**Kick-off memo: paint spraying robot arm**

We need a six-axis robot arm that sprays primer onto car bodies in a booth. We make coating equipment and sell it through dealers who install booths. Their fitters service it with hand tools and stock few spares. Plan for 80 a year. Works cost, without controller and spray head, is to stay below €45,000, and tooling below €120,000.

**Work**
- Carry 15 kg at the spray head's mounting face, out to 2.9 m from the base's vertical axis, repeating within ±1 mm.
- Single-axis speeds: 120°/s on the first three axes, then 360, 420 and 530°/s.
- Slew at least 140° each way. Turn the spray at least 100° away from the arm's line.
- No hose may touch wet paint.

**Booth**
- Zone 1 solvent vapour, 15 to 35 °C, overspray, solvent wiping. ISO 10218-1 and the IEC 60079 series apply.
- The floor fixing fits a 900 mm square pad. Parked height is below 2.6 m. Total mass is below 850 kg, for the dealers' forklifts.

**Connections**
- The controller stands outside the booth, on 400 V three-phase.
- Three colours and solvent arrive at 10 bar, air at 6 bar. A colour change may waste 60 ml at most.
- The spray head makes its own high voltage. Its collar locks into a groove 4 mm wide and 81 mm across, 18 mm behind the face of an 88 mm nose. It brings a 6 mm clocking pin at 35 mm radius, eight 8 mm nipples on a 34 mm circle, and an M12 plug in the middle.

**Means**
- We have turning, milling, sheet metal, welding, painting and assembly in house. Regular suppliers cover plastics moulding and forming, iron and light-alloy founding, forging, rubber, gear cutting, heat treatment, printing, extrusion and circuit boards.

**Design reasoning**

**What 15 kg at full stretch asks**

1. **Size the drives for the arm held level.** I estimate 130 kg for the lower arm with its paint gear, 68 kg for elbow and forearm, and 22 kg for the wrist. Their centres lie 0.65, 1.7 and 2.7 m from the shoulder, and the payload at 3.0 m. Axis 2 must hold 9.81 × (130×0.65 + 68×1.7 + 22×2.7 + 15×3.0) = 2,990 N m. Axis 3 must hold 9.81 × (68×0.35 + 22×1.4 + 15×1.66) = 780 N m. Reaching 120°/s in 0.4 s takes 5.2 rad/s².

**Reaching far, parking low**

2. **Two long links on a fixed base.** The shoulder lies 230 mm forward and 1,100 mm up. The links measure 1,336 and 1,354 mm between joints. With the wrist straight, the mounting face reaches 3.22 m.
3. **Park leaning back.** An upright arm with a level forearm would stand 1,100 + 1,335 + 274 = 2,709 mm high, which is too much. Leaning the arm 43° back and dropping the forearm 33° brings the top to about 2.30 m. As drawn, the coupling then faces the arm root so closely that no head fits between: with one fitted, axis 5 must be parked half a turn on, which straightens the wrist. As the arm comes forward, the forearm must unfold: with forearm and wrist still as parked, the coupling would be in the turret by 85° of axis 2. The controller bars such poses, as the ranges of the single axes don't.
4. **Motor 3 rides on the arm.** A parallel link would keep it in the turret. That saves 9 kg × 1.09 m × 9.81 = 96 N m at the shoulder, 3% of its rating, and adds two open joints in the overspray.

**Turning the spray without loose hoses**

5. **A hollow wrist with two 60° bends.** It turns the spray by 120°. Two 45° bends give only 90°. An ordinary in-line wrist could turn far enough, but its hoses would hang outside. The 52 mm bore takes eight 6 mm hoses on a 34 mm circle round the head's cable, 40 mm across in all.
6. **Wrist motors in the elbow.** Three motors of 3 kg moved about 0.95 m forward would add 84 N m at axis 3, which has 35 to spare. Three 25 mm tubular shafts, 78 mm off centre, drive nested gears and leave the forearm's middle to the hoses.
7. **Shimmed bevel gears, hardened spur gears.** The spur teeth have 0.16 mm of play, the bevels 0.06. At the mounting face, these alone let axis 5 move (0.16/63 + 0.06/60) × 225 = 0.8 mm.

**Keeping sparks from solvent**

8. **Ordinary servos in purged housings.** Explosion-proof motors would be dearer specials, and hard for dealers to stock. Air is led to the elbow and flows back through arm and turret to the base. Nothing inside but the purge unit is powered before flushing is complete, and a pressure switch cuts the drives. The purge unit itself is therefore specified as certified for Zone 1, and its maker must confirm that certified valves and switches fit into its 84 × 56 × 70 mm. The sockets in base and coupling must be certified too, as their contacts lie outside the purged room.
9. **Paint stays outside that room.** Hoses cross the base in a sealed tube. The dosing pump's head lies in a drained bay of the lower arm. Only its servo passes the wall, behind an O-ring.
10. **Colour changer on the lower arm.** About 3 m of 4 mm bore to the head holds 38 ml. A changer at the base adds about 3 m of conduit, and its 76 ml would miss the 60 ml limit.

**Six drives against their loads**

| Axis | Drive | Needed: hold / accelerate, N m | Rated / peak, N m |
|---|---|---|---|
| 1 | 4.2 kW, spur pair 24:104, hollow reducer 35:1 | 0 / 3,700 | 1,740 / 4,900 |
| 2 | 6 kW, in line, 171:1 | 2,990 / 5,900 | 3,130 / 7,800 |
| 3 | 2 kW, belt 22:72, hollow reducer 46:1 | 780 / 1,300 | 815 / 2,000 |
| 4 | 600 W, 10:1, gears 20:84 | 147 N × 0.319 m = 47, payload only | 72 / 200 |
| 5 | same | 147 N × 0.225 m = 33, payload only | 70 / 195 |
| 6 | same | payload on axis | 68 / 190 |

11. **Hollow where cables pass.** Motors 1 and 3 stand beside their axes, so the harness runs up the middle. Axis 2 uses a plain in-line drive, and its cables enter through a 198 mm bore in the opposite trunnion.
12. **Let the reducers carry the joints.** Their own main bearings locate turret, arm and forearm. At full stretch the one in axis 1 bears about 3.5 kN m of tilt at rest, and 6.4 when axis 2 accelerates, which its supplier must confirm. A 220 × 270 mm ball bearing on the trunnion supports the arm's other side and slides, so it doesn't fight the reducer. Twelve M12 screws hold the arm to reducer 2 by friction: 12 × 55 kN × 0.15 × 0.09 m = 8.9 kN m, at an estimated preload, against 7.8. A slip could drop the arm, and reversing loads ask for 1.8 times: a diamond-coated shim, 0.1 mm thick, is there to raise the friction to 0.15 × 1.8 × 7.8/8.9 = 0.24, which its maker must confirm on aluminium. Reducer 3's eight M10 screws, stressed as highly, hold 8 × 38 kN × 0.15 × 0.062 m = 2.8 kN m, short of 1.8 × 2.0 = 3.6, so the forearm has such a shim too.
13. **Rubber at the ends of travel.** At full reach and speed, I estimate that axis 1 carries ½ × 715 kg m² × 2.09² = 1.6 kJ. Its block takes 2 kJ.

**Links for 80 arms a year**

14. **Iron below, aluminium above.** The base is cast iron and the turntable ductile iron, where weight adds little to any drive's load. The turret and links are A356. The walls of the lower arm's middle piece are mostly 8 to 9 mm, those of the forearm's tube 5 to 7.
15. **Sand casting.** Dies for so many large castings would exceed the tooling limit. Welded boxes would need every pad and pocket added by hand.
16. **Vacuum-formed ABS side covers.** One-sided tools suit the budget. Moulding tools for shells over 800 mm long don't.

**Hoses and cables that survive the motion**

17. **Clamp the harness on both sides of axes 1 to 3.** The worst twist is 160° over 0.6 m, or 267° per metre, and the torsion cable bears 360°.
18. **A 2 m outside loop of conduit at axis 1.** It is meant for the full ±160°. The controller limits the summed turn of axes 4 to 6 to ±360°, which protects the wrist hoses.

**Making**

- *Sand castings:* 1° draft, 2 to 3 mm of stock on machined faces, and openings that also carry the cores.
- *Flat covers and plates:* laser-cut aluminium, mostly countersunk in jigs; the floor plate is steel, and the elbow's round cover is turned.
- *Side covers:* formed with 2° draft and large corner radii, then trimmed.
- *Gears:* 16MnCr5, turned, hobbed or milled, case-hardened, with ground seats.
- *Hubs, tubes, pulleys, couplings:* turned aluminium.
- *Hatch, cable duct, circuit boards' cable combs, hose guards:* sintered PA12, without tools; the hatch's is a conductive grade.
- *Clamp inserts:* EPDM sheet, cut and bored.
- *Bought:* servos, reducers, diamond-coated shims, bearings, seals, belt, buffers, pump, valves, purge unit, sockets and conduit.

**Assembly and service**

1. Bolt reducer 1 and the turntable to the base, then fit the connectors, hose tunnel, motor 1 and turret.
2. Build and shim the wrist on a bench. Slide it onto the forearm with the brakes of axes 4 to 6 lifted.
3. Join the lower arm, head, elbow, forearm and wrist into one unit. Lower it between the turret's cheeks, then fit reducer 2 with its shim, trunnion and motor 2.
4. Fit pump, valves, hoses and covers, test the purge and set the zeros with a two-pin gauge.
5. In service, a wrist motor unbolts from its gearhead and leaves through the elbow's top cover. The belt lifts off over the cable duct. Motor 3's brake then can't hold the forearm, so the robot must first be parked with its wrist straight, where the forearm sinks by about a degree and rests on its buffer.

**Check against the brief**

- *15 kg at 2.9 m:* to be tested. Reach is 3.22 m. Axis 3 has only 35 N m spare on estimated masses, enough for a head centred 35/147 = 0.24 m ahead of its face. Axis 4 allows less: at 0.17 m, the payload alone takes 147 N × 0.485 m = 71 of its 72 N m. The buyer must say where the head's centre lies.
- *±1 mm:* to be tested. Wrist play is the main risk: the play of all six axes has to be added up first, and the spur teeth ground closer after hardening if it is too much.
- *Speeds:* to be tested. The first three motors need 3,030, 3,420 and 3,010 rpm, and the wrist's up to 3,710. Motor 6 also turns with axes 4 and 5, so all three can't run at full speed together in one sense.
- *Slew 140°:* met by the axis, ±160°. The conduit's course at both ends has to be worked out, and its life is to be tested.
- *Spray turn 100°:* met, 120°.
- *Hoses clear of wet paint:* not shown. They are enclosed from forearm to head, but bare on the lower arm and round the elbow, where overspray can reach them. A cover for these stretches has to be designed.
- *900 mm pad:* met, with a plate of 780 × 740 mm. The conduit's loop swings outside it, close to the floor.
- *Parked height:* met, 2.30 m of 2.6 m.
- *Mass:* met by estimate, 760 kg of 850 kg.
- *60 ml:* to be tested, about 38 ml in the hose. What changer, pump and coupling hold is still to be added.
- *Zone 1 and standards:* missed, as the sockets in base and coupling aren't certified. For the base, certified connectors for these currents and their cut-outs have to be chosen, or certified glands for unbroken cables; for the coupling, a certified socket that takes the head's M12 plug. ISO 10218-1 isn't shown either: stopping times and the safety channels' performance level must be settled with the controller. Solvent attacks ABS, so the covers depend on their paint, whose resistance to wiping needs a test, as does their static charge. Plain plastics would hold that charge, so the covers are of static-dissipative ABS, and hatch, hose comb, conduit, hose sleeve and the plastic clamps of conductive grades. Their screws earth them, and the seats of these screws stay free of paint.
- *15 to 35 °C:* not met by the trunnion bearing's seat at its loosest; the rest is to be tested, as the motors heat closed housings. The trunnion bearing's 0.1 mm grip in aluminium lasts for 0.1/(270 × 10⁻⁵) = 37 K above 20 °C. But with R7 bore and ring at their loosest, only 0.074 − 0.035 = 0.039 mm is left, gone after 14 K, so the ring needs a tighter fit or a bonded seat.
- *Spray head and supply connections:* met in size. The coupling has the groove, pin hole, eight bores and socket. Hoses and fittings are still to be tested at 10 bar.
- *Cost and tooling:* not costed, which must be done against €45,000 and €120,000 before release. Sand castings, formed covers, ordinary servos and tool-free small parts serve them.
- *Hand tools, few spares:* to be tried by a fitter. One motor type serves axes 4 to 6; the list of spares is still to be drawn up.

Axis 2's buffers miss their reserve: they are rated at 2.3 kJ, about what I estimate for an overrun. After one at full speed, renew the buffer and inspect the castings. Blocks 65 mm thick instead of 50 must replace them, for 2.3 × 65/50 = 3.0 kJ. The depth of their turret pockets has to be worked out, and the travel that axis 2 gives up so that they can give by half before the castings meet.

The model that follows doesn't yet have these blocks, the certified sockets, the cover for the bare hoses or the firmer seat for the trunnion bearing, and all four hold up its release.

design.py (build123d, millimetres) builds the pieces and their assembly, and ends with product, the parts list, where each made piece names the folder of its shop programs. Part 1 of 6:

FILE: design.py
"""Six-axis painting robot with a hollow 60/60 degree wrist, parked on its floor plate."""
from functools import cache
from math import acos, atan2, copysign, cos, degrees, hypot, pi, radians, sin, tan
from typing import NamedTuple

from build123d import *


# ---------------------------------------------------------------- axes and pose
SHOULDER = (230, 1100)  # axis 2: forward of axis 1, above the floor
ELBOW = (1335, -40)  # axis 3: along the lower arm, in front of its line
SHELL_BACK = 20  # the lower arm's shell lies behind axis 2
FORE_RISE, FORE_LENGTH = 152, 1345  # axis 4 above axis 3, and along it to axis 5
WRIST_BEND, WRIST_STEP = 60, 96  # axis 4 to 5 and 5 to 6, and the way along axis 5
ARM_LEAN, FORE_DROP = 43, 33  # parked: back from upright, down from level

ARM = Pos(SHOULDER[0], 0, SHOULDER[1]) * Rot(0, -90 - ARM_LEAN, 0)  # x along the lower arm, z backward
SHELL = ARM * Pos(0, 0, SHELL_BACK)
FORE = ARM * Pos(ELBOW[0], 0, ELBOW[1]) * Rot(0, 90 + ARM_LEAN + FORE_DROP, 0)  # x along the forearm, z up
TUBE = FORE * Pos(0, 0, FORE_RISE)
NOSE = TUBE * Pos(FORE_LENGTH, 0, 0)
ROLL = NOSE * Rot(0, 90, 0)  # z along axis 4, x to the inside of the bend
TO_BEND = Rot(0, WRIST_BEND, 0)
TO_TWIST = Pos(0, 0, WRIST_STEP) * TO_BEND
BEND = ROLL * TO_BEND  # z along axis 5
TWIST = BEND * TO_TWIST  # z along axis 6
LEFTWARD = Rot(-90, 0, 0)  # lays a round piece's z along +y

# ---------------------------------------------------------------- shop sizes
DRAFT, STOCK = 1, 3  # degrees on castings; machining stock
PLAY, EASY, PRESS = 0.04, 0.2, 0.04  # off a pilot's diameter; off a large one in a milled bore; interference
LEAD_IN, NIP = 0.8, 0.3  # the chamfer of a milled seat; air under a piece that clamps a bearing, so that it bears on the ring alone
DOWEL_FLOAT = 1  # how far a dowel may lie from the middle of its slot
UP, DOWN = 1, -1  # the side of a plane that a tool comes from
NEAR, FAR = UP, DOWN  # on planes across y: the robot's right (-y) and left (+y)
PITCH = {3: 0.5, 4: 0.7, 5: 0.8, 6: 1, 8: 1.25, 10: 1.5, 12: 1.75, 16: 2}
TAP_DRILL = {3: 2.5, 4: 3.3, 5: 4.2, 6: 5, 8: 6.8, 10: 8.5, 12: 10.2, 16: 14}
CLEARANCE = {3: 3.4, 4: 4.5, 5: 5.5, 6: 6.6, 8: 9, 10: 11, 12: 13.5, 16: 17.5}
CAP_HEAD = {3: 5.5, 4: 7, 5: 8.5, 6: 10, 8: 13, 10: 16, 12: 18, 16: 24}
SOCKET = {3: 2.5, 4: 3, 5: 4, 6: 5, 8: 6, 10: 8, 12: 10, 16: 14}
SUNK_HEAD, DRILL_POINT = 2.24, 140
HARD_WASHER = (13, 24, 3)


def at_x(x, y=0, z=0):
    return Plane((x, y, z), (0, 1, 0), (1, 0, 0))  # spots are (y, z)


def at_y(y, x=0, z=0):
    return Plane((x, y, z), (1, 0, 0), (0, -1, 0))  # spots are (x, z)


def at_z(z, x=0, y=0):
    return Plane((x, y, z), (1, 0, 0), (0, 0, 1))  # spots are (x, y)


def polar(r, angle):
    return r * cos(radians(angle)), r * sin(radians(angle))


def radial(r, angle, z):
    return Plane((*polar(r, angle), z), (0, 0, 1), polar(1, angle))  # it faces away from z


def ring(r, count, start=0):
    return [polar(r, start + 360 * k / count) for k in range(count)]


def grid(xs, ys):
    return [(x, y) for x in xs for y in ys]


def corners(x, y):
    return grid((-x, x), (-y, y))


def end_on(spots):
    """Spots (y, z) on the forearm, in the frame of axis 4."""
    return [(-z, y) for y, z in spots]


def square_row(line, offsets):
    """Spots along the four sides of a square."""
    return grid((-line, line), offsets) + grid(offsets, (-line, line))


def disc(d, x=0, y=0):
    return [(x, y, d / 2)]


def oblong(w, h, r, x=0, y=0):
    return [(x + i * (w / 2 - r), y + j * (h / 2 - r), r) for i, j in ((1, -1), (1, 1), (-1, 1), (-1, -1))]


def normals(circles):
    """The outward direction of the band from each circle to the next."""
    return [atan2(b[1] - a[1], b[0] - a[0]) - acos((a[2] - b[2]) / hypot(b[0] - a[0], b[1] - a[1])) for a, b in zip(circles, circles[1:] + circles[:1])]


def outline(circles, inset=0):
    """The face inside a band laid anticlockwise round circles (x, y, r); it passes outside those with r < 0."""
    if len(circles) == 1:
        x, y, r = circles[0]
        return Face(Wire.make_circle(r - inset, Plane((x, y, 0))))
    pairs, ways = zip(circles, circles[1:] + circles[:1]), normals(circles)

    def rim(c, angle):
        return c[0] + (c[2] - inset) * cos(angle), c[1] + (c[2] - inset) * sin(angle)

    edges = []
    for (a, b), came, goes in zip(pairs, ways[-1:] + ways, ways):
        if a[2]:
            turn = (goes - came) % (2 * pi) - (2 * pi if a[2] < 0 else 0)
            edges.append(Edge.make_three_point_arc(rim(a, came), rim(a, came + turn / 2), rim(a, goes)))
        edges.append(Edge.make_line(rim(a, goes), rim(b, goes)))
    return Face(Wire(edges))


def prism(plane, circles, length, inset=0):
    return Solid.extrude(plane * outline(circles, inset), plane.z_dir * length)


def across(circles, y0, y1, inset=0):
    return prism(at_y(y0), circles, y0 - y1, inset)


def along(circles, x0, x1):
    return prism(at_x(x0), circles, x1 - x0)


def upright(circles, z0, z1, inset=0):
    return prism(at_z(z0), circles, z1 - z0, inset)


def slab(circles, y0, y1, edge=0, inset=0, draft=DRAFT, top=None):
    """A side outline drawn from y0 out to y1 with draft (or to the outline top), its outer edge rounded."""
    lean = 0 if top else abs(y1 - y0) * tan(radians(draft))
    body = Solid.make_loft([(at_y(y) * outline(c, i)).outer_wire() for y, c, i in ((y0, circles, inset), (y1, top or circles, inset + lean))], True)
    return body.fillet(edge, body.edges().group_by(Axis.Y)[-1 if y1 > y0 else 0]) if edge else body


def section(x, y0, y1, z0, z1, r, r_far=None, parting=0):
    """A rounded box across x whose top and bottom fall away from the parting by the draft."""
    lean = tan(radians(DRAFT))

    def corner(y, radius, z, side):
        return y, z - side * (lean * abs(y - parting) + radius * hypot(1, lean)), radius

    far = r_far or r
    return at_x(x) * outline([(parting, z0, 0), corner(y1 - far, far, z0, -1), corner(y1 - far, far, z1, 1),
                              (parting, z1, 0), corner(y0 + r, r, z1, 1), corner(y0 + r, r, z0, -1)])


def squares(rows):
    return [section(x, -half, half, -half, half, r) for x, half, r in rows]


def hoops(rows):
    return [place * outline(disc(d)) for place, d in rows]


def revolved(points):
    """The half section through (diameter, z) points, to turn about z."""
    return Face(Wire.make_polygon([(d / 2, 0, z) for d, z in points]))


def steps(z, *lands):
    """The corners of a stepped shaft or bore from z upward; each land is (diameter, z at which it ends)."""
    starts = [z] + [end for _, end in lands]
    return [p for (d, end), start in zip(lands, starts) for p in ((d, start), (d, end))]


class Round(NamedTuple):
    """A turned shape: corners (diameter, z) outside and inside, from the low end up, and grooves (diameter, z0, z1)."""
    outer: list
    inner: list = []
    grooves: list = []
    lead_in: float = 0.4

    def chains(self):
        """Outside and inside with a lead-in on each square edge."""
        inner = self.inner or [(0, self.outer[0][1]), (0, self.outer[-1][1])]
        loop = [Vector(d / 2, z) for d, z in self.outer + inner[::-1]]
        broken = []
        for a, b, c in zip(loop[-1:] + loop, loop, loop[1:] + loop[:1]):
            square = b.X > 0 and (b - a).normalized().cross((c - b).normalized()).Z > 0.999 and min((b - a).length, (c - b).length) > 2.2 * self.lead_in
            points = [b + (p - b).normalized() * self.lead_in for p in (a, c)] if square and self.lead_in else [b]
            broken.append([(round(2 * p.X, 4), round(p.Y, 4)) for p in points])
        return sum(broken[:len(self.outer)], []), sum(broken[len(self.outer):], [])[::-1]

    def inward(self, groove):
        """True of a groove in the bore."""
        d, z0, z1 = groove
        land = next(a[0] for a, b in zip(self.outer, self.outer[1:]) if a[1] <= z0 and z1 <= b[1])
        bore = next((a[0] for a, b in zip(self.inner, self.inner[1:]) if a[1] <= z0 and z1 <= b[1]), 0)
        return d - bore < land - d

    def sketch(self):
        outer, inner = self.chains()
        face = revolved(outer + inner[::-1])
        for groove in self.grooves:
            d, z0, z1 = groove
            mouth = d - 12 if self.inward(groove) else d + 12
            face = face.cut(revolved([(d, z0), (mouth, z0), (mouth, z1), (d, z1)]))
        return face


class Holes(NamedTuple):
    """Like holes that enter at a plane. thread: size and depth; seat: a counterbore's diameter and depth."""
    plane: Plane
    way: int
    spots: list
    d: float
    depth: float
    thread: tuple = ()
    seat: tuple = ()
    sink: float = 0
    reamed: bool = False
    point: float = DRILL_POINT

    def places(self, out=0):
        """Where a screw's head bears, z pointing out of the hole."""
        sunk = self.seat[1] if self.seat else 0
        return [self.plane.location * Pos(x, y) * Rot(0 if self.way > 0 else 180, 0, 0) * Pos(0, 0, out - sunk) for x, y in self.spots]

    def bit(self):
        sunk = self.seat[1] if self.seat else 0
        mouth, deep = self.seat or self.thread or (0, 0)
        wall = [(mouth, 2), (mouth, -deep), (self.d, -deep)] if mouth else [(self.sink + 4, 2), (self.d, (self.d - self.sink) / 2)] if self.sink else [(self.d, 2)]
        point = self.d / 2 / tan(radians(self.point / 2))
        end = [(self.d, -self.depth), (0, -self.depth - point)] if self.depth > sunk else [(0, -sunk)]
        return Solid.revolve(revolved([(d, z + sunk) for d, z in [(0, 2), *wall, *end]]), 360, Axis.Z)


def tapped(size, plane, way, spots, depth):
    return Holes(plane, way, spots, TAP_DRILL[size], depth + 2 * PITCH[size], thread=(size, depth))


def clear(size, plane, way, spots, thick, sunk=0):
    return Holes(plane, way, spots, CLEARANCE[size], thick + 1, seat=(CAP_HEAD[size] + 1, sunk) if sunk else ())


def deep_seated(size, plane, way, spots, thick, d, sunk):
    """A long counterbore, and the screw's hole drilled up to it from the far face."""
    return [Holes(plane, way, spots, CLEARANCE[size], sunk, seat=(d, sunk)), Holes(plane.offset(-way * thick), -way, spots, CLEARANCE[size], thick - sunk + 1)]


def countersunk(size, plane, way, spots, thick):
    return Holes(plane, way, spots, CLEARANCE[size], thick + 1, sink=SUNK_HEAD * size)


def reamed(d, plane, way, spots, depth):
    return Holes(plane, way, spots, d, depth, sink=round(d) + 1, reamed=True)


def washer_seats(spots, x, way, washer, r):
    """Flats for a flange's washers, milled from the side into the floors of its screw pockets; way: along x, away from the flange."""
    sides = [(Vector(x + 4 * way, y, z), Vector(0, y, 0) if abs(y) > abs(z) else Vector(0, 0, z)) for y, z in spots]
    reach = washer / 2 + 0.5
    return [Cut("washer seat", Plane(middle - out.normalized() * reach, (1, 0, 0), out), UP, oblong(8, washer + 2 * r + 0.2, r), FLANGE_HALF - out.length + reach) for middle, out in sides]


def zero_hole(r, angle, z, axis=Location()):
    """One of a pair across a joint: a two-pin gauge enters both only in the parked pose, and so masters the axis."""
    return Holes(Plane(axis * radial(r, angle, z).location), UP, [(0, 0)], 4, 5.5, reamed=True, point=118)


def drill(*patterns):
    for holes in patterns:
        with Locations(*holes.places()):
            add(holes.bit(), mode=Mode.SUBTRACT)


class Cut(NamedTuple):
    """What a mill takes away above a floor. land: how far in from the outline there is metal; fit: its wall locates a piece;
    boss: the outline stays, and the land round it goes; chamfered: the wall ends in a lead-in."""
    name: str
    floor: Plane
    way: int
    shape: list
    height: float
    land: float = 0
    fit: bool = False
    boss: bool = False
    chamfered: bool = False

    def swept(self):
        floor = Face(outline(self.shape, -self.land).outer_wire(), [outline(self.shape).outer_wire()]) if self.boss else outline(self.shape)
        return Solid.extrude(self.floor * floor, self.floor.z_dir * self.way * self.height)

    def lead_in(self):
        edge, side = self.floor.offset(self.way * (self.height - LEAD_IN)), -1 if self.boss else 1
        cone = Solid.make_loft([(edge.offset(self.way * h) * outline(self.shape, -side * h)).outer_wire() for h in (0, 1)], True)
        return prism(edge, self.shape, self.way, -1).cut(cone) if self.boss else cone


def fitted(name, floor, way, shape, height, land=0, boss=False):
    """A seat or spigot that another piece goes into or onto."""
    return Cut(name, floor, way, shape, height, land, True, boss, True)


def dowel_slot(d, plane, way, spots, depth):
    # A pilot or dowel at the first spot centres a joint; the dowel at the second clocks it in this slot, which points at the first
    first, second = (Vector(*spot) for spot in spots)
    ends = [second + (second - first).normalized() * side * DOWEL_FLOAT for side in (-1, 1)]
    return fitted("dowel slot", plane.offset(-way * depth), way, [(end.X, end.Y, (d + PLAY) / 2) for end in ends], depth)


def mill(*cuts):
    for name in dict.fromkeys(cut.name for cut in cuts):
        add([cut.swept() for cut in cuts if cut.name == name], mode=Mode.SUBTRACT)
    for cut in cuts:
        if cut.chamfered:
            add(cut.lead_in(), mode=Mode.SUBTRACT)


class Lid(NamedTuple):
    """A flat cover on countersunk screws, drawn about its own middle; seat is where it lies on its casting."""
    seat: Plane
    way: int
    shape: list
    thick: float
    spots: list
    size: int = 4

    def holes(self):
        return countersunk(self.size, at_z(self.way * self.thick), self.way, self.spots, self.thick)

    def threads(self, depth=12):
        return tapped(self.size, self.seat, self.way, self.spots, depth)

    def opening(self, rim, deep):
        return prism(self.seat.offset(self.way * 8), self.shape, -self.way * (deep + 8), rim)

    def recess(self, name, height=STOCK + 1, gap=0.5, land=24):
        return Cut(name, self.seat, self.way, [(x, y, r + gap) for x, y, r in self.shape], height, land)


class Strip(NamedTuple):
    """Sheet that runs along x from the origin in flats, with bends between them at a radius of its thickness; positive bends go up."""
    width: float
    thick: float
    flats: tuple
    bends: tuple

    def starts(self):
        """Where each flat's underside begins."""
        places = [Location()]
        for flat, angle in zip(self.flats, self.bends):
            pivot = 2 * self.thick if angle > 0 else -self.thick
            places.append(places[-1] * Pos(flat, 0, pivot) * Rot(0, -angle, 0) * Pos(0, 0, -pivot))
        return places


class Strap(NamedTuple):
    """A DIN 3016 band clamp on an M6 screw. From its seat the bundle runs along x, and lies so far aside along -y."""
    d: float
    aside: float
    width: float = 20
    thick: float = 1.5

    @property
    def lift(self):
        return self.d / 2 + self.thick + 0.5

    def through(self):
        """Where the bundle comes, is held, and goes."""
        return [(k * self.width, -self.aside, self.lift) for k in (-1, 0, 1)]


class Spur(NamedTuple):
    """Involute teeth of 20 degrees between two heights; a tooth points along x."""
    module: float
    teeth: int
    z0: float
    z1: float
    backlash: float  # off each tooth: room for the play of the seats, and for what a gear grows and warps when it is hardened

    @property
    def tip(self):
        return self.module * (self.teeth + 2)

    def sketch(self):
        """What the hob takes out of the blank."""
        root, top = self.tip / 2 - 2.25 * self.module, self.tip / 2
        radii = [root + (top - root) * k / 5 for k in range(6)]
        teeth = []
        for k in range(self.teeth):
            flanks = [[(*polar(r, 360 * k / self.teeth + side * half_tooth(self.module, self.teeth, r, self.backlash)), self.z0) for r in radii[::-side]] for side in (-1, 1)]
            teeth.append(flanks)
        edges = []
        for (rising, falling), (following, _) in zip(teeth, teeth[1:] + teeth[:1]):
            edges += [Edge.make_spline(rising), Edge.make_line(rising[-1], falling[0]), Edge.make_spline(falling), Edge.make_line(falling[-1], following[0])]
        return Face(Wire.make_circle(top + 1, at_z(self.z0)), [Wire(edges)])


def half_tooth(module, teeth, r, backlash):
    """Half a tooth's angle at radius r."""
    pitch = module * teeth / 2

    def involute(radius):
        angle = acos(min(pitch * cos(radians(20)) / radius, 1))
        return tan(angle) - angle

    return degrees((pi * module / 2 - backlash) / (2 * pitch) + involute(pitch) - involute(r))


class Bevel(NamedTuple):
    """Straight bevel teeth on a cone whose apex lies on z; side is where the gear lies from it. Shafts meet at 120 degrees."""
    teeth: int
    face: float
    apex: float
    side: int
    start: float = 0  # pitches from x to the first gap
    module: float = 3
    cone: float = 90 - WRIST_BEND / 2
    backlash: float = 0.03  # off each tooth; shims set the mesh

    @property
    def reach(self):
        return self.module * self.teeth / 2 / sin(radians(self.cone))

    @property
    def run_out(self):
        """The share of the reach at which a gap's root has left the blank."""
        return (self.point(self.module)[0] + 1.2) / self.point(-1.2 * self.module)[0]

    def point(self, height, share=1):
        """Radius and z of a point so high above the pitch cone at the heel, drawn toward the apex to that share."""
        s, c = sin(radians(self.cone)), cos(radians(self.cone))
        return share * (self.reach * s + height * c), self.apex + self.side * share * (self.reach * c - height * s)

    def half_gap(self, height):
        """At the heel, by Tredgold's spur gear on the back cone."""
        teeth = self.teeth / cos(radians(self.cone))
        r = self.module * teeth / 2 + height
        return r * radians(180 / teeth - half_tooth(self.module, teeth, r, self.backlash))

    def blank(self, bore):
        """Corners outside (heel, toe) and inside (bore, toe)."""
        toe = 1 - self.face / self.reach
        (heel_r, heel_z), (toe_r, toe_z), (root_r, root_z) = self.point(self.module), self.point(self.module, toe), self.point(-1.4 * self.module, toe)
        return [(2 * heel_r, heel_z), (2 * toe_r, toe_z)], [(bore, root_z), (2 * root_r, root_z), (2 * toe_r - 1, toe_z)]

    def flank(self, side, share=1):
        """One side of the gap that lies along x, from root to tip."""
        return Edge.make_three_point_arc(*[(self.point(h, share)[0], side * share * self.half_gap(h), self.point(h, share)[1]) for h in (-1.2 * self.module, 0, 1.2 * self.module)])

    def gaps(self):
        def end(share):
            left, right = self.flank(1, share), self.flank(-1, share)
            return Wire([left, Edge.make_line(left @ 1, right @ 1), right, Edge.make_line(right @ 0, left @ 0)])

        gap = Solid.make_loft([end(0.97 - self.face / self.reach), end(self.run_out + 0.01)], True)
        return [Rot(0, 0, 360 * (k + self.start) / self.teeth) * gap for k in range(self.teeth)]


def keyway(key):
    """For a DIN 6885 key of that width and top."""
    width, reach = key[0] + 0.02, key[1] + 0.3
    return Face(Wire.make_polygon([(0, -width / 2), (reach, -width / 2), (reach, width / 2), (0, width / 2)]))


# ---------------------------------------------------------------- bought drives
class Motor(NamedTuple):
    """AC servo with brake and encoder; z = 0 is its flange's face, the shaft points up."""
    square: float
    length: float
    pilot: float
    shaft: float
    stub: float
    key: tuple  # DIN 6885: width, and its top from the axis
    circle: float
    screw: int
    flange: float

    def spots(self):
        return ring(self.circle / 2, 4, 45)


class Reducer(NamedTuple):
    """Cycloidal reducer with its own main bearings; z = 0 is the output's face, the input lies above."""
    rim: float
    body: float
    length: float
    flange: tuple
    output: float
    input: float
    bore: float
    hub: float
    rim_spots: list
    rim_screw: int
    out_spots: list
    out_screw: int
    in_spots: list
    in_screw: int
    ratio: float
    pin: tuple  # the output's dowel: diameter, radius and angle

    def pin_slot(self, plane, way):
        """Its mate in the link, on a plane whose y runs as the reducer's does, or against it."""
        d, r, angle = self.pin
        return dowel_slot(d, plane, way, [(0, 0), polar(r, way * angle)], 12)


SLEW_MOTOR = Motor(176, 195, 114.3, 35, 58, (10, 20.5), 200, 12, 18)
SHOULDER_MOTOR = Motor(176, 215, 114.3, 35, 58, (10, 20.5), 200, 12, 18)
ELBOW_MOTOR = Motor(110, 220, 95, 19, 50, (6, 12), 130, 8, 12)
WRIST_MOTOR = Motor(70, 260, 50, 16, 45, (5, 10), 70, 5, 85)  # with its 10:1 planetary head
SLEW_REDUCER = Reducer(347, 300, 102, (60, 85), 250, 130, 86, 106, ring(162, 12, 15), 12, ring(100, 12), 12, ring(54, 8), 8, 35, (10, 100, 15))
SHOULDER_REDUCER = Reducer(325, 284, 125, (100, 125), 230, 60, 35, 122, ring(152, 16, 11.25), 12, ring(90, 12), 12, [], 0, 171, (10, 90, 195))
ELBOW_REDUCER = Reducer(220, 186, 90, (26, 48), 150, 84, 52, 110, ring(102, 12, 15), 8, ring(62, 8), 10, ring(34, 6), 6, 46, (8, 62, 202.5))
GRIP_SHIM = 0.1  # diamond-coated, between the output of reducers 2 and 3 and the link that it drives

# ---------------------------------------------------------------- floor plate and base
PLATE, PLATE_THICK = oblong(780, 740, 10, 40), 20
ANCHOR_HOLES = [disc(22, *s) for s in grid((-322, 402), (-335, 0, 335))]  # for M20 anchors
FOOT, FOOT_TOP, FOOT_SPOTS = oblong(600, 600, 30), 45, square_row(281, (-190, 190))
BASE_ROWS = [(FOOT_TOP, 524, 24), (355, 516, 24), (398, 500, 249), (420, 500, 249)]  # z, across, corner
BASE_WALL, DECK_UNDER, DECK = 10, 396, 420
TRAY_D, TRAY_TOP = 636, 462
CONNECTOR_PLATE = Lid(at_x(-264, z=200), DOWN, oblong(320, 220, 30), 8, corners(143, 93) + grid((0,), (-98, 98)) + grid((-148, 148), (0,)), 6)
SOCKET_SPOTS, SOCKET_WINDOW, SOCKET_SCREWS = [(-65, 45), (-65, -35)], (82, 36), corners(51.5, 16)  # Han 16B panel cut-out, holes 103 x 32
PURGE_SPOT, PURGE_SCREWS, BULKHEAD_SPOT, BULKHEAD_SCREWS, PORT_D = (70, -45), grid((-32, 32), (0,)), (100, 35), grid((0,), (-32, 32)), 40
HOSE_D, PILOT_HOSE_D, PURGE_HOSE_D, LEAD_D = 6, 4, 8, 7  # the last is the atomiser's cable
POWER_D, TRUNK_D, SIGNAL_D, WIRE_D = (14, 10, 8), (10, 8), 6, 5  # cables: to motors 1 and 2, 3, and 4 to 6; to the two boards; to encoders and pump; earth and the wrist's encoders
LANES = ring(10.5, 5) + ring(25, 4, 20)  # of the harness, round the purge hose
RISER_SIZES = (*[POWER_D[2]] * 3, SIGNAL_D, WIRE_D, POWER_D[0], POWER_D[0], POWER_D[1], TRUNK_D[0])  # the cable in each lane through axis 1
ARM_SIZES = (*[POWER_D[2]] * 3, TRUNK_D[1], SIGNAL_D, WIRE_D, 0, POWER_D[1], SIGNAL_D)  # and through axis 2
CONDUIT_D, CONDUIT_PAD, CONDUIT_SCREWS = 80, oblong(116, 116, 14), corners(44, 44)
CONDUIT_BOSS_D = 16  # behind the pad, a boss keeps each screw's hole blind
CONDUIT_PORT = at_x(264, BULKHEAD_SPOT[0], CONNECTOR_PLATE.seat.origin.Z + BULKHEAD_SPOT[1])
GLAND_D, GLAND_SEAT, GLAND_FREE, GLAND_LEDGE = 76, 20, 23, 64  # squeezed between ledges of base and fitting, it grips the hoses
GLAND_SPOTS, BULKHEAD_SPOTS = ring(26, 11) + ring(12, 6), ring(15, 12) + ring(7, 6)
BULKHEAD_DRAIN = BULKHEAD_SPOTS.pop(9)  # the lowest way stays open
HOSE_SIZES = [HOSE_D] * 11 + [PILOT_HOSE_D] * 6
# A tube takes the hoses through the base, outside its purged room: an O-ring seals it on the bulkhead's spigot, and its other end is pressed 2 into the gland's face
TUNNEL_D, TUNNEL_BORE, BULKHEAD_HIGH, BULKHEAD_SPIGOT = 63, 60, 16, 16
TUNNEL_RING, TUNNEL_GROOVE = (55, 2.5), (55.7, 3.4)  # ISO 3601; the groove's floor and width
TUNNEL_LEAD, TUNNEL_LEAD_ANGLE, TUNNEL_EDGE = 2, 15, 0.3  # ISO 3601-2: the lead-in for that ring, and the radius of its edges
TUNNEL_LENGTH = CONDUIT_PORT.origin.X - CONNECTOR_PLATE.seat.origin.X - BULKHEAD_HIGH - 1
# On each side of axes 1 to 3 a band clamp grips the harness by a rubber insert. Those of axis 1 stand on brackets
STRAP, ELBOW_STRAP, INSERT_SQUEEZE = Strap(70, 47), Strap(40, 32), 1
STRAP_BRACKET, STRAP_FOOT_SPOTS = Strip(40, 5, (46, 125), (90,)), grid((8, 24), (0,))
STRAP_BRACKET_HOLE = tapped(6, Plane(STRAP_BRACKET.starts()[-1] * Pos(STRAP_BRACKET.flats[1] - STRAP.width / 2, 0)), DOWN, [(0, 0)], STRAP_BRACKET.thick + 2)
BASE_BRACKET = Pos(38, 59) * Rot(0, 0, 180)  # on the connector plate
GUARD_SPOTS = ring(52, 4, 45)
SLEW_GUARD = Round(steps(DECK_UNDER - 6, (120, DECK_UNDER), (80 - PLAY, 600)), steps(DECK_UNDER - 6, (72, 600)), lead_in=1)
SLEW_GUARD_HOLES = clear(6, at_z(DECK_UNDER - 6), DOWN, GUARD_SPOTS, 6)
SHOULDER_BUFFER, SHOULDER_BUFFER_THICK = oblong(50, 200, 3), 50
BUFFER, BUFFER_THICK, BUFFER_Y = oblong(40, 120, 3), 25, 65  # those of axis 3
# Just past each end of axis 1, a lug cast under the turntable meets a buffer on a horn at the back of the base, in the open, outside the tray.
# At full reach and speed the robot brings 1.6 kJ, which the buffer takes in half its thickness, with 116 kN
STOP_R, HORN_HALF, HORN_REACH, HORN_UNDER = 380, 31, 55, 365
HORN = [(-STOP_R - HORN_REACH, -HORN_HALF, 0), (HORN_REACH - STOP_R, -HORN_HALF, 0), (-215, -120, 0), (-215, 120, 0), (HORN_REACH - STOP_R, HORN_HALF, 0), (-STOP_R - HORN_REACH, HORN_HALF, 0)]
SLEW_BUFFER, SLEW_BUFFER_THICK, SLEW_BUFFER_FOOT, SLEW_BUFFER_SPOTS = (100, 75), 75, 8, grid((-25, 25), (0,))
HORN_SEATS = [Plane((-STOP_R, side * HORN_HALF, TRAY_TOP - SLEW_BUFFER[1] / 2), (1, 0, 0), (0, side, 0)) for side in (-1, 1)]
LUG_X, LUG_HALF, LUG_ANGLE, LUG_Z, LUG_SPREAD = (348, 432), 5.5, 17, (388, TRAY_TOP + 6), 195  # its flanks lie square on a buffer in mid stroke; above them it spreads into the turntable
ZERO_ANGLE = 145
# The grease of axis 1 is filled and vented through two plugs on the turntable's dome, and drains through the deck
DRAIN_ANGLE, DRAIN_R, DRAIN_Z = -75, 114, DECK - 13
BASE_DRAIN = Holes(radial(BASE_ROWS[-1][1] / 2, DRAIN_ANGLE, DRAIN_Z), UP, [(0, 0)], TAP_DRILL[12], BASE_ROWS[-1][1] / 2 - DRAIN_R + 2, thread=(12, 16), point=118)
BASE_CUTS = [
    Cut("foot", at_z(PLATE_THICK), DOWN, oblong(620, 620, 40), STOCK, 66),
    Cut("underside of deck", at_z(DECK_UNDER), DOWN, disc(250), STOCK, 90),
    fitted("reducer pilot", at_z(DECK), UP, disc(SLEW_REDUCER.output + PLAY), 4, 90),
    SLEW_REDUCER.pin_slot(at_z(DECK), UP),
    Cut("grease way", at_z(DECK - 4), UP, [(*polar(r, DRAIN_ANGLE), 5.5) for r in (DRAIN_R / 2, DRAIN_R)], 4),
    Cut("guard tube bore", at_z(DECK_UNDER - STOCK - 1), UP, disc(80), DECK - DECK_UNDER + STOCK + 1, STOCK, True),
]
FOOT_HOLES = clear(16, at_z(FOOT_TOP), UP, FOOT_SPOTS, FOOT_TOP - PLATE_THICK)
BASE_EARTH, EARTH_LUG = tapped(6, at_z(DECK_UNDER), DOWN, [polar(76, 195)], 14), (6.4, 14, 1.5)
CLIP_RUN, CLIP_TAB = 30, 12  # a clip holds each earth wire so far from its stud; its screw lies beside the wire
BASE_CLIP = tapped(5, at_z(DECK_UNDER), DOWN, [(x - CLIP_RUN, y - CLIP_TAB) for x, y in BASE_EARTH.spots], 13)
DECK_HOLES = clear(12, at_z(DECK_UNDER), DOWN, SLEW_REDUCER.out_spots, DECK - DECK_UNDER)
BASE_HOLES = [FOOT_HOLES, DECK_HOLES, BASE_EARTH, BASE_CLIP, tapped(6, at_z(DECK_UNDER), DOWN, GUARD_SPOTS, 14), CONNECTOR_PLATE.threads(18), tapped(6, CONDUIT_PORT, UP, CONDUIT_SCREWS, 15),
              zero_hole(TRAY_D / 2, ZERO_ANGLE, TRAY_TOP - 10), *[tapped(8, seat, UP, SLEW_BUFFER_SPOTS, 20) for seat in HORN_SEATS],
              BASE_DRAIN, Holes(at_z(DECK - 4), UP, [polar(DRAIN_R, DRAIN_ANGLE)], 8, DECK - 4 - DRAIN_Z, point=118)]
PLATE_HOLES = [tapped(16, at_z(PLATE_THICK), UP, FOOT_SPOTS, PLATE_THICK + 4)]
CONNECTOR_WINDOWS = [oblong(*SOCKET_WINDOW, 4, *s) for s in SOCKET_SPOTS] + [disc(PORT_D, *s) for s in (PURGE_SPOT, BULKHEAD_SPOT)]
SOCKET_THREADS = tapped(4, at_z(-CONNECTOR_PLATE.thick), DOWN, [(x + u, y + v) for x, y in SOCKET_SPOTS for u, v in SOCKET_SCREWS], 10)
PORT_HOLES = countersunk(5, at_z(-CONNECTOR_PLATE.thick), DOWN, [(x + u, y + v) for (x, y), screws in ((PURGE_SPOT, PURGE_SCREWS), (BULKHEAD_SPOT, BULKHEAD_SCREWS)) for u, v in screws], 8)
BRACKET_THREADS = tapped(6, Plane(BASE_BRACKET), UP, STRAP_FOOT_SPOTS, CONNECTOR_PLATE.thick + 2)

# ---------------------------------------------------------------- axis 1: turntable and spur stage
TABLE_UNDER, TABLE_TOP, DOME_TOP = 510, 530, 585
TABLE_SEAT = DECK + SLEW_REDUCER.flange[1]
SLEW_GEAR_TEETH, SLEW_PINION_TEETH = Spur(2.5, 104, 0, 24, 0.15), Spur(2.5, 24, 0, 28, 0.15)
SLEW_MOTOR_X = -SLEW_GEAR_TEETH.module * (SLEW_GEAR_TEETH.teeth + SLEW_PINION_TEETH.teeth) / 2
SLEW_GEAR = Round(steps(0, (SLEW_GEAR_TEETH.tip, 24)), steps(0, (SLEW_REDUCER.input + PLAY, 2), (SLEW_REDUCER.bore, 14), (220, 24)))
SLEW_GEAR_HOLES = clear(8, at_z(14), UP, SLEW_REDUCER.in_spots, 12)
SLEW_GEAR_Z = DECK + SLEW_REDUCER.hub - 2
SLEW_PINION = Round(steps(0, (SLEW_PINION_TEETH.tip, 28), (52, 44)), steps(0, (SLEW_MOTOR.shaft + PLAY / 2, 44)))
SLEW_PINION_SET = tapped(6, at_y(-26, z=36), NEAR, [(0, 0)], 11)
DOME_PAD, DOME_PLUGS = oblong(80, 190, 12, 65), tapped(10, at_z(DOME_TOP), UP, grid((85,), (-60, 60)), 22)
DOME_BRACKET = Pos(STRAP.aside, -STRAP_BRACKET.starts()[-1].position.X - STRAP.lift, DOME_TOP) * Rot(0, 0, 90)  # it holds the harness on the axis

# ---------------------------------------------------------------- turret and side covers
REAR_X, FRONT_X, REAR_TOP, CHEEK_R = -385, 450, 1035, 192
TURRET_SIDE = [(REAR_X + 130, 380, 130), (FRONT_X - 130, 380, 130), (FRONT_X - 200, 880, 200), (*SHOULDER, CHEEK_R), (-133, REAR_TOP + 100, -100), (REAR_X + 185, REAR_TOP - 185, 185)]
SLOT_Y, CHEEK_Y, TURRET_Y, TURRET_WALL = 140, 165, 200, 12
HUB_D, HUB_Y = 360, 137
SLOT_SIDE = [(-105, 1400, 20), (-105, 1040, 20), (96, 941, -20), (*SHOULDER, HUB_D / 2 + 6), (340, 923, -20), (520, 963, 20), (520, 1400, 20)]
COVER_Y, COVER_EDGE, COVER_WALL, COVER_DRAFT, COVER_INSET = 335, 120, 4, 2, 3
BULGE_FOOT, BULGE_TOP, BULGE_Y, BULGE_EDGE, BULGE_BLEND = [(*SHOULDER, 178), (215, 950, 198)], [(230, 1098, 138), (227, 1068, 142)], 432, 60, 70
COVER_SCREW_X, COVER_SCREW_Z = (-165, 25, 215), 520
COVER_CORNER = COVER_INSET + (COVER_Y - COVER_EDGE - TURRET_Y) * tan(radians(COVER_DRAFT)) + COVER_EDGE / cos(radians(COVER_DRAFT))
COVER_CORNERS = [(FRONT_X - COVER_CORNER, 45), (REAR_X + COVER_CORNER, 135)]  # x of the corner's centre, and the way its screw points
TABLE = [(x, side * (COVER_Y - COVER_EDGE), COVER_EDGE - COVER_WALL - 0.3) for side, row in ((1, COVER_CORNERS), (-1, COVER_CORNERS[::-1])) for x, _ in row]
LIP_INSET, LIP_TAPE = COVER_INSET + COVER_WALL + 4, 6  # foam tape, squeezed by a third, seals each cover on the turret's lip
RIM_STEP, RIM_TAPE = Cut("tape step", at_z(TABLE_TOP - 6), UP, [(x, y, r - 1.8) for x, y, r in TABLE], 6, 4, boss=True), 3  # and on the turntable's rim
# Under the turret's front and rear walls a sill presses foam tape, by a third, into a step of the turntable; the tape's ends meet those of lip and rim
SILL_TAPE, SILL_HALF, SILL_FLOOR, SILL_X, SILL = (20, 10), TURRET_Y + 8, TABLE_TOP - 7, FRONT_X - 27, (24, 13)  # SILL_X: the tape's inner edge
TABLE_ENDS = [Location(), Pos(FRONT_X + REAR_X, 0, 0) * Rot(0, 0, 180)]  # front and rear
TURRET_FOOT_Y, TURRET_FOOT_TOP, FOOT_RELIEF, FOOT_SEAT_Y = 237, 552, 186, 205
TURRET_FOOT, TURRET_LUGS, TURRET_LUG_D = oblong(650, 2 * TURRET_FOOT_Y, 15, 25), [(-200, 930), (385, 900)], 18  # it lies on the lugs while it is machined
TURRET_SPOTS, TURRET_DOWELS = grid((-270, -125, 25, 175, 320), (-220, 220)), [(-200, -220), (250, 220)]
TOP_PANEL = Lid(at_z(REAR_TOP - 5, -180), UP, oblong(100, 220, 20), 4, corners(38, 98) + grid((-42, 42), (0,)))
CLAMP_SCREWS, CLAMP_FOOT, CLAMP_LIFT, CLAMP_ASIDE = grid((0,), (-26, 26)), 10, 98, 60
CLAMP_BASE, CLAMP_THICK, CLAMP_RING_SPOTS = oblong(48, 72, 8), 25, grid((-13, 13), (0,))
CLAMP_R, CLAMP_SLIT, CLAMP_EAR, BUSH_D = CONDUIT_D / 2 + 24, 4, 24, 92  # a screw draws the slit shut, and the bush grips the conduit
CLAMP_RING = [(-23, CLAMP_FOOT, 0), (23, CLAMP_FOOT, 0)] + [(CLAMP_ASIDE + x, CLAMP_LIFT + y, r) for x, y, r in (
    (0, 0, CLAMP_R), (50, 44, 0), (CLAMP_EAR, 44, 0), (CLAMP_EAR, 66, 0), (CLAMP_SLIT / 2, 66, 0), (CLAMP_SLIT / 2, 49, 0),
    (0, 0, -BUSH_D / 2), (-CLAMP_SLIT / 2, 49, 0), (-CLAMP_SLIT / 2, 66, 0), (0, 0, CLAMP_R))]
PINCH_SPOT = (CLAMP_LIFT + 55, CLAMP_THICK / 2)
PINCH_HOLES = [clear(6, at_x(CLAMP_ASIDE + CLAMP_EAR), UP, [PINCH_SPOT], CLAMP_EAR - CLAMP_SLIT / 2), tapped(6, at_x(CLAMP_ASIDE - CLAMP_SLIT / 2), UP, [PINCH_SPOT], 16)]
CLAMP_FOOT_HOLES = [clear(6, at_z(CLAMP_FOOT), UP, CLAMP_SCREWS, CLAMP_FOOT), countersunk(6, at_z(0), DOWN, CLAMP_RING_SPOTS, CLAMP_FOOT)]
CLAMP_RING_HOLES = tapped(6, at_y(CLAMP_FOOT, z=CLAMP_THICK / 2), NEAR, CLAMP_RING_SPOTS, 18)
TURRET_CLAMP = at_x(FRONT_X, 160, 905)
REST_AT, REST_SPOTS = Plane((235, BULGE_Y, 1000), (0, 0, -1), (0, 1, 0)), grid((9, 31), (0,))
REST = Strip(40, 5, (74, 165), (90,))  # the conduit lies on it
REST_TIE = Holes(Plane(REST.starts()[-1] * Pos(112, 0, REST.thick)), UP, [(0, 0)], 6, REST.thick + 1)
REST_COVER_HOLES = clear(5, REST_AT, UP, REST_SPOTS, COVER_WALL)
# Each cover drops by two hooks onto shoulder screws, which hold it on its tape against the purge
HOOK_REACH, HOOK_Y, HOOK_Z, HOOK_HALF, HOOK_DROP, HOOK_SCREW = 78, 218, 790, 25, 12, (8, 10)  # the last: the shoulder's diameter and length
HOOK_RIB, HOOK_RIB_RUN = 18, 24  # each screw stands on a rib that runs into the wall
HOOK_CORNERS = [(x, 1 if angle < 90 else -1, side) for side in (-1, 1) for x, angle in COVER_CORNERS]
HOOK_SEATS = [Plane((x + way * HOOK_REACH, side * HOOK_Y, HOOK_Z), (1, 0, 0), (0, side, 0)) for x, way, side in HOOK_CORNERS]
TURRET_STRAP = Plane((128, -HOOK_Y, 915), (0, 0, 1), (0, -1, 0))  # the harness clamp under the trunnion
# Just past each end of axis 2 the arm's neck meets a buffer, and can squeeze it by half before the castings meet. Each lies in a shallow pocket, on a beam between the cheeks
SHOULDER_BUFFERS = [Plane(Pos(x, 0, z) * Rot(0, tilt, 0)) for x, z, tilt in ((-51, 1001, 16), (410, 940, 0))]
BUFFER_BEAMS = [(oblong(50, 2 * TURRET_Y, 4), 50), (oblong(100, 2 * TURRET_Y, 4, -20), 18)]  # outline and depth
TRUNNION_D, TRUNNION_SPOTS = 240, ring(133, 8, 22.5)
SHOULDER_BEARING, TRUNNION_SEAL = (220, 270, 24), (TRUNNION_D, 280, 15)  # 61844 and DIN 3760
SHOULDER_BEARING_FIT = 0.1  # R7: the arm root is warmed to take the outer ring, and still grips it when it runs warm
TRUNNION_BEARING_Y = TRUNNION_SEAL[2] + 3 - HUB_Y
TRUNNION_END = TRUNNION_BEARING_Y + SHOULDER_BEARING[2]
BOARD, BOARD_SPOTS, BOARD_THICK, BOARD_LIFT = oblong(66, 60, 3), corners(29, 26), 1.6, 8
TRUNK_IN, TRUNK_ON, MOTOR_SOCKETS = (-10, 18), (16, 18), grid((-20, 0, 20), (-16,))  # the board's keyed sockets
BOARD_COMB_LIFT, BOARD_COMB_THICK = 35, 8  # a comb above the plugs grips each cable
TURRET_BOARD = at_z(TABLE_TOP, 60, -278)


def cover_screws(side, out=0):
    """Planes on the side cover's lower rim, facing out; side is -1 on the right."""
    flat = [Plane((x, side * (COVER_Y + out), COVER_SCREW_Z), (0, 0, 1), (0, side, 0)) for x in COVER_SCREW_X]
    ways = [(x, Vector(*polar(1, side * angle))) for x, angle in COVER_CORNERS]
    return flat + [Plane(Vector(x, side * (COVER_Y - COVER_EDGE), COVER_SCREW_Z) + way * (COVER_EDGE + out), (0, 0, 1), way) for x, way in ways]


def cover_holes(side):
    return [clear(5, plane, UP, [(0, 0)], COVER_WALL) for plane in cover_screws(side)]


TABLE_CUTS = [
    Cut("reducer seat", at_z(TABLE_SEAT), DOWN, disc(380), STOCK, 52),
    fitted("reducer pilot", at_z(TABLE_SEAT + 19), DOWN, disc(SLEW_REDUCER.body + PLAY), 19, 12),
    Cut("rim", at_z(TABLE_UNDER - 0.5), UP, TABLE, TABLE_TOP - TABLE_UNDER, STOCK + 2, boss=True),
    RIM_STEP,
    *[Cut("sill step", Plane(end * Pos(SILL_X + SILL_TAPE[0], 0, SILL_FLOOR)), UP, oblong(2 * SILL_TAPE[0], 2 * SILL_HALF, 6.5), TABLE_TOP - SILL_FLOOR) for end in TABLE_ENDS],
    Cut("motor seat", at_z(DOME_TOP, -75), UP, oblong(380, 200, 20), STOCK),
    fitted("motor pilot", at_z(DOME_TOP - 12, SLEW_MOTOR_X), UP, disc(SLEW_MOTOR.pilot + PLAY), 12, 4),
    fitted("seal seat", at_z(DOME_TOP - 10), UP, disc(100), 10, 10),
    *[Cut("turret seat", at_z(TABLE_TOP, 25, y), UP, oblong(680, 166, 12), STOCK) for y in (-238, 238)],
    dowel_slot(10, at_z(TABLE_TOP), UP, TURRET_DOWELS, 14),
]
TABLE_EARTH = tapped(6, at_z(TABLE_TOP), UP, [(175, -285)], 14)
TABLE_CLIPS = tapped(5, at_z(TABLE_TOP), UP, [(x + run, y + CLIP_TAB) for x, y in TABLE_EARTH.spots for run in (-CLIP_RUN, CLIP_RUN)], 13)
TABLE_HOLES = [TABLE_EARTH, TABLE_CLIPS, tapped(12, at_z(TABLE_SEAT), DOWN, SLEW_REDUCER.rim_spots, 22), tapped(12, at_z(DOME_TOP, SLEW_MOTOR_X), UP, SLEW_MOTOR.spots(), 26),
               tapped(12, at_z(TABLE_TOP), UP, TURRET_SPOTS, 24), reamed(10, at_z(TABLE_TOP), UP, TURRET_DOWELS[:1], 14), tapped(3, TURRET_BOARD, UP, BOARD_SPOTS, 9),
               DOME_PLUGS, tapped(6, Plane(DOME_BRACKET), UP, STRAP_FOOT_SPOTS, 11), zero_hole(TRAY_D / 2 + 5.5, ZERO_ANGLE, TRAY_TOP + 13)]
TABLE_RIM_HOLES = [tapped(5, plane, UP, [(0, 0)], 15) for side in (-1, 1) for plane in cover_screws(side, -COVER_WALL)]

TURRET_CUTS = [
    *[Cut("foot", at_y(-way * (FOOT_RELIEF - 1), 25, TABLE_TOP - 8), way, oblong(890, 16, 7), TURRET_FOOT_Y - FOOT_RELIEF + 1, STOCK, True) for way in (NEAR, FAR)],
    *[Cut("washer seats", at_y(-way * FOOT_SEAT_Y, 25, TURRET_FOOT_TOP + 8), way, oblong(680, 16, 7), TURRET_FOOT_Y - FOOT_SEAT_Y, STOCK) for way in (NEAR, FAR)],
    Cut("reducer seat", at_y(CHEEK_Y, *SHOULDER), FAR, disc(336), STOCK, 32),
    fitted("reducer pilot", at_y(SLOT_Y - 1, *SHOULDER), FAR, disc(SHOULDER_REDUCER.body + PLAY), CHEEK_Y - SLOT_Y + 1, STOCK),
    Cut("trunnion seat", at_y(-CHEEK_Y, *SHOULDER), NEAR, disc(304), STOCK, 38),
    fitted("trunnion bore", at_y(1 - SLOT_Y, *SHOULDER), NEAR, disc(TRUNNION_D + EASY / 2), CHEEK_Y - SLOT_Y + 1, STOCK),
    *[Cut("hook seat", seat, UP, disc(66), STOCK) for seat in HOOK_SEATS],
    Cut("clamp seat", TURRET_STRAP, UP, disc(40), STOCK),
    TOP_PANEL.recess("panel seat", 6),
]
TURRET_HOLES = [clear(12, at_z(TABLE_TOP), DOWN, TURRET_SPOTS, TURRET_FOOT_TOP - TABLE_TOP), reamed(10, at_z(TABLE_TOP), DOWN, TURRET_DOWELS, 14),
                tapped(12, at_y(CHEEK_Y, *SHOULDER), FAR, SHOULDER_REDUCER.rim_spots, 29), tapped(10, at_y(-CHEEK_Y, *SHOULDER), NEAR, TRUNNION_SPOTS, 28),
                TOP_PANEL.threads(), tapped(6, TURRET_CLAMP, UP, CLAMP_SCREWS, 20), *[tapped(6, seat, UP, [(0, 0)], 16) for seat in (*HOOK_SEATS, TURRET_STRAP)],
                zero_hole(CHEEK_R - 2.5, -30, -SLOT_Y - 12, Pos(SHOULDER[0], 0, SHOULDER[1]) * LEFTWARD)]

# ---------------------------------------------------------------- axis 2
HUB_FLOOR, HUB_WALL = CHEEK_Y - SHOULDER_REDUCER.flange[0], 20
MOTOR_FLANGE_Y, MOTOR_FLANGE_THICK = HUB_FLOOR + SHOULDER_REDUCER.length, 15
MOTOR_FLANGE, MOTOR_FLANGE_PILOT = disc(SHOULDER_REDUCER.rim + 7), 2.5  # z = 0 is the motor's side
SHOULDER_PLUGS = tapped(10, at_z(0), DOWN, grid((0,), (-103, 103)), MOTOR_FLANGE_THICK + 3)  # the grease of axis 2 is changed through these, beside the motor
MOTOR_FLANGE_CUTS = [fitted("reducer pilot", at_z(MOTOR_FLANGE_THICK), UP, disc(SHOULDER_REDUCER.output + PLAY), MOTOR_FLANGE_PILOT, 54, boss=True),
                     *[Cut("grease way", at_z(MOTOR_FLANGE_THICK - 2), UP, [(x, y / 2, 5.5), (x, y, 5.5)], MOTOR_FLANGE_PILOT + 2) for x, y in SHOULDER_PLUGS.spots],
                     Cut("motor pilot", at_z(-0.5), UP, disc(SHOULDER_MOTOR.pilot + PLAY), MOTOR_FLANGE_THICK + MOTOR_FLANGE_PILOT + 0.5, 0, True),
                     fitted("motor lead-in", at_z(2), DOWN, disc(SHOULDER_MOTOR.pilot + PLAY), 2, 1)]
MOTOR_FLANGE_HOLES = [clear(12, at_z(MOTOR_FLANGE_THICK), UP, SHOULDER_REDUCER.rim_spots, MOTOR_FLANGE_THICK),
                      tapped(12, at_z(MOTOR_FLANGE_THICK + MOTOR_FLANGE_PILOT), UP, SHOULDER_MOTOR.spots(), MOTOR_FLANGE_THICK + 6), SHOULDER_PLUGS]
# The reducer locates the arm, so the bearing's inner ring slides on the trunnion and stands 2 off its shoulder.
TRUNNION = Round(steps(-CHEEK_Y - 14, (290, -CHEEK_Y), (TRUNNION_D, TRUNNION_BEARING_Y - 2), (SHOULDER_BEARING[0] - PLAY, TRUNNION_END + 2)),
                 steps(-CHEEK_Y - 14, (198, TRUNNION_END + 2)), lead_in=1)
TRUNNION_HOLES = clear(10, at_z(-CHEEK_Y - 14), DOWN, TRUNNION_SPOTS, 14)

# ---------------------------------------------------------------- lower arm
SHELL_FROM, SHELL_TO, FLANGE_HALF, FLANGE_R, SHELL_HALF, FLANGE_THICK = 298, 940, 122, 40, 100, 30
FLANGE_Z = (SHELL_BACK - FLANGE_HALF, SHELL_BACK + FLANGE_HALF)
SHELL_SPOTS, SHELL_DOWELS, POCKET_D = square_row(109, (-72, 0, 72)), [(-97, -97), (97, 97)], 17
FLANGE_GRIP, SHELL_WASHER, FORE_WASHER = FLANGE_THICK - 2, (8.4, 15, 1.6), (10.5, 18, 1.6)
SHELL_ROWS = [(SHELL_FROM - STOCK, FLANGE_HALF, FLANGE_R), (SHELL_FROM + 25, FLANGE_HALF, FLANGE_R), (SHELL_FROM + 90, SHELL_HALF, 24),
              (SHELL_TO - 92, SHELL_HALF, 24), (SHELL_TO - 25, FLANGE_HALF, FLANGE_R), (SHELL_TO + STOCK, FLANGE_HALF, FLANGE_R)]
SHELL_BORE = oblong(184, 182, 18)
NECK_ROWS = [(70, -128, 128, -160, 150, 30), (118, -126, 126, -131, 140, 32), (165, -121, 121, -105, 137, 35), (215, -117, 117, -93, 136, 38),
             (250, -118, 118, -95, 138, 40), (SHELL_FROM - 22, -FLANGE_HALF, FLANGE_HALF, *FLANGE_Z, FLANGE_R)]
FLANGE_FACE = oblong(264, 264, 50)
ROOT_CUTS = [
    Cut("flange", at_x(SHELL_FROM, z=SHELL_BACK), UP, FLANGE_FACE, STOCK, 48),
    fitted("reducer seat", at_y(HUB_FLOOR - GRIP_SHIM), FAR, disc(SHOULDER_REDUCER.output + PLAY), 4 + GRIP_SHIM),
    SHOULDER_REDUCER.pin_slot(at_y(HUB_FLOOR - GRIP_SHIM), FAR),
    fitted("seal seat", at_y(HUB_Y - 16), FAR, disc(310), 16, 12),
    fitted("trunnion seal seat", at_y(TRUNNION_SEAL[2] - HUB_Y), NEAR, disc(TRUNNION_SEAL[1]), TRUNNION_SEAL[2], 15),
    fitted("bearing seat", at_y(TRUNNION_END), NEAR, disc(SHOULDER_BEARING[1] - SHOULDER_BEARING_FIT), TRUNNION_END + HUB_Y - TRUNNION_SEAL[2], 10),
    Cut("screw seats", at_y(HUB_FLOOR - HUB_WALL), NEAR, disc(216), STOCK, 40),
]
HUB_HOLES = clear(12, at_y(HUB_FLOOR - HUB_WALL), NEAR, SHOULDER_REDUCER.out_spots, HUB_WALL)
ROOT_EARTH = tapped(6, HUB_HOLES.plane, NEAR, [polar(88, 15)], 14)
ROOT_CLIP = tapped(5, HUB_HOLES.plane.offset(STOCK), NEAR, [(x + CLIP_RUN, y + CLIP_TAB) for x, y in ROOT_EARTH.spots], 13)
FRONT_SPOTS = grid((0,), (-48, -16, 16, 48))  # for accessories
ROOT_PADS = [oblong(size, size, 3, 243, z) for z, size in ((-2, 16), (-24, 16), (-52, 9))]
ROOT_FRONT_HOLES = tapped(5, at_z(FLANGE_Z[0], SHELL_FROM - 11), DOWN, FRONT_SPOTS, 10)
ROOT_HOLES = [HUB_HOLES, tapped(8, at_x(SHELL_FROM, z=SHELL_BACK), UP, SHELL_SPOTS, 18), reamed(8, at_x(SHELL_FROM, z=SHELL_BACK), UP, SHELL_DOWELS, 12)]
ROOT_ZERO = zero_hole(HUB_D / 2 - 2, 90 + ARM_LEAN - 30, 12 - HUB_Y, LEFTWARD)
HATCH_SEAT, HATCH, HATCH_RIM, HATCH_RISE, HATCH_WALL = at_y(-104, 683), oblong(310, 172, 32), 18, 42, 3
HATCH_SPOTS = grid((-46, 46), (-78, 78)) + corners(139, 70) + grid((-147, 147), (0,))
HATCH_PLUG = (78, 0)
PUMP_LID = Lid(at_y(SHELL_HALF, 612), FAR, oblong(215, 148, 28), 4, corners(92, 60) + grid((0,), (-66, 66)))
# Behind the pump lid a cast wall parts a wet bay from the purged bore. The pump's head, its hoses and all their joints lie in the bay, which is swept with air and drains
# to the booth at both sides. Only the servo stands in the bore, behind a flange with an O-ring; a lantern with a weep hole lies between it and the pump's seal
BAY_FROM, BAY_TO, BAY_DRY, BAY_WALL = 486, 830, 26, 6
BAY = [(max(y, BAY_DRY + BAY_WALL + r), z, r) for y, z, r in SHELL_BORE]
BAY_DRAINS = [Holes(at_z(way * SHELL_HALF, BAY_FROM + 4.5), way, [(0, BAY_DRY + 26)], 8, 11) for way in (UP, DOWN)]
PUMP_SEAT, PUMP_FLANGE, PUMP_FLANGE_THICK, PUMP_SPOTS = at_y(44, 640, 15), oblong(104, 80, 8), 8, corners(44, 32)
PUMP_HEAD, PUMP_HEAD_Z, PUMP_SERVO, PUMP_PLUG = (60, 56), (26, 52), (60, 120), 8
PUMP_RING, PUMP_GROOVE = (68, 3), (67, 75, 2.3)  # ISO 3601; the groove's bore, outside and depth
SWEEP_SEAT, SWEEP_HIGH, SWEEP_REACH = at_y(SHELL_HALF + 3, 559, -85), 10, 16  # the elbow that feeds the bay its air
ARM_STRAPS = [at_y(BAY_DRY, x, -3) for x in (565, 785)]  # the harness clamps
VALVE_PLATE = Lid(at_z(FLANGE_HALF - STOCK, (SHELL_FROM + SHELL_TO) / 2), UP, oblong(SHELL_TO - SHELL_FROM - 4, 160, 12), 8, corners((SHELL_TO - SHELL_FROM) / 2 - 13, 36), 6)
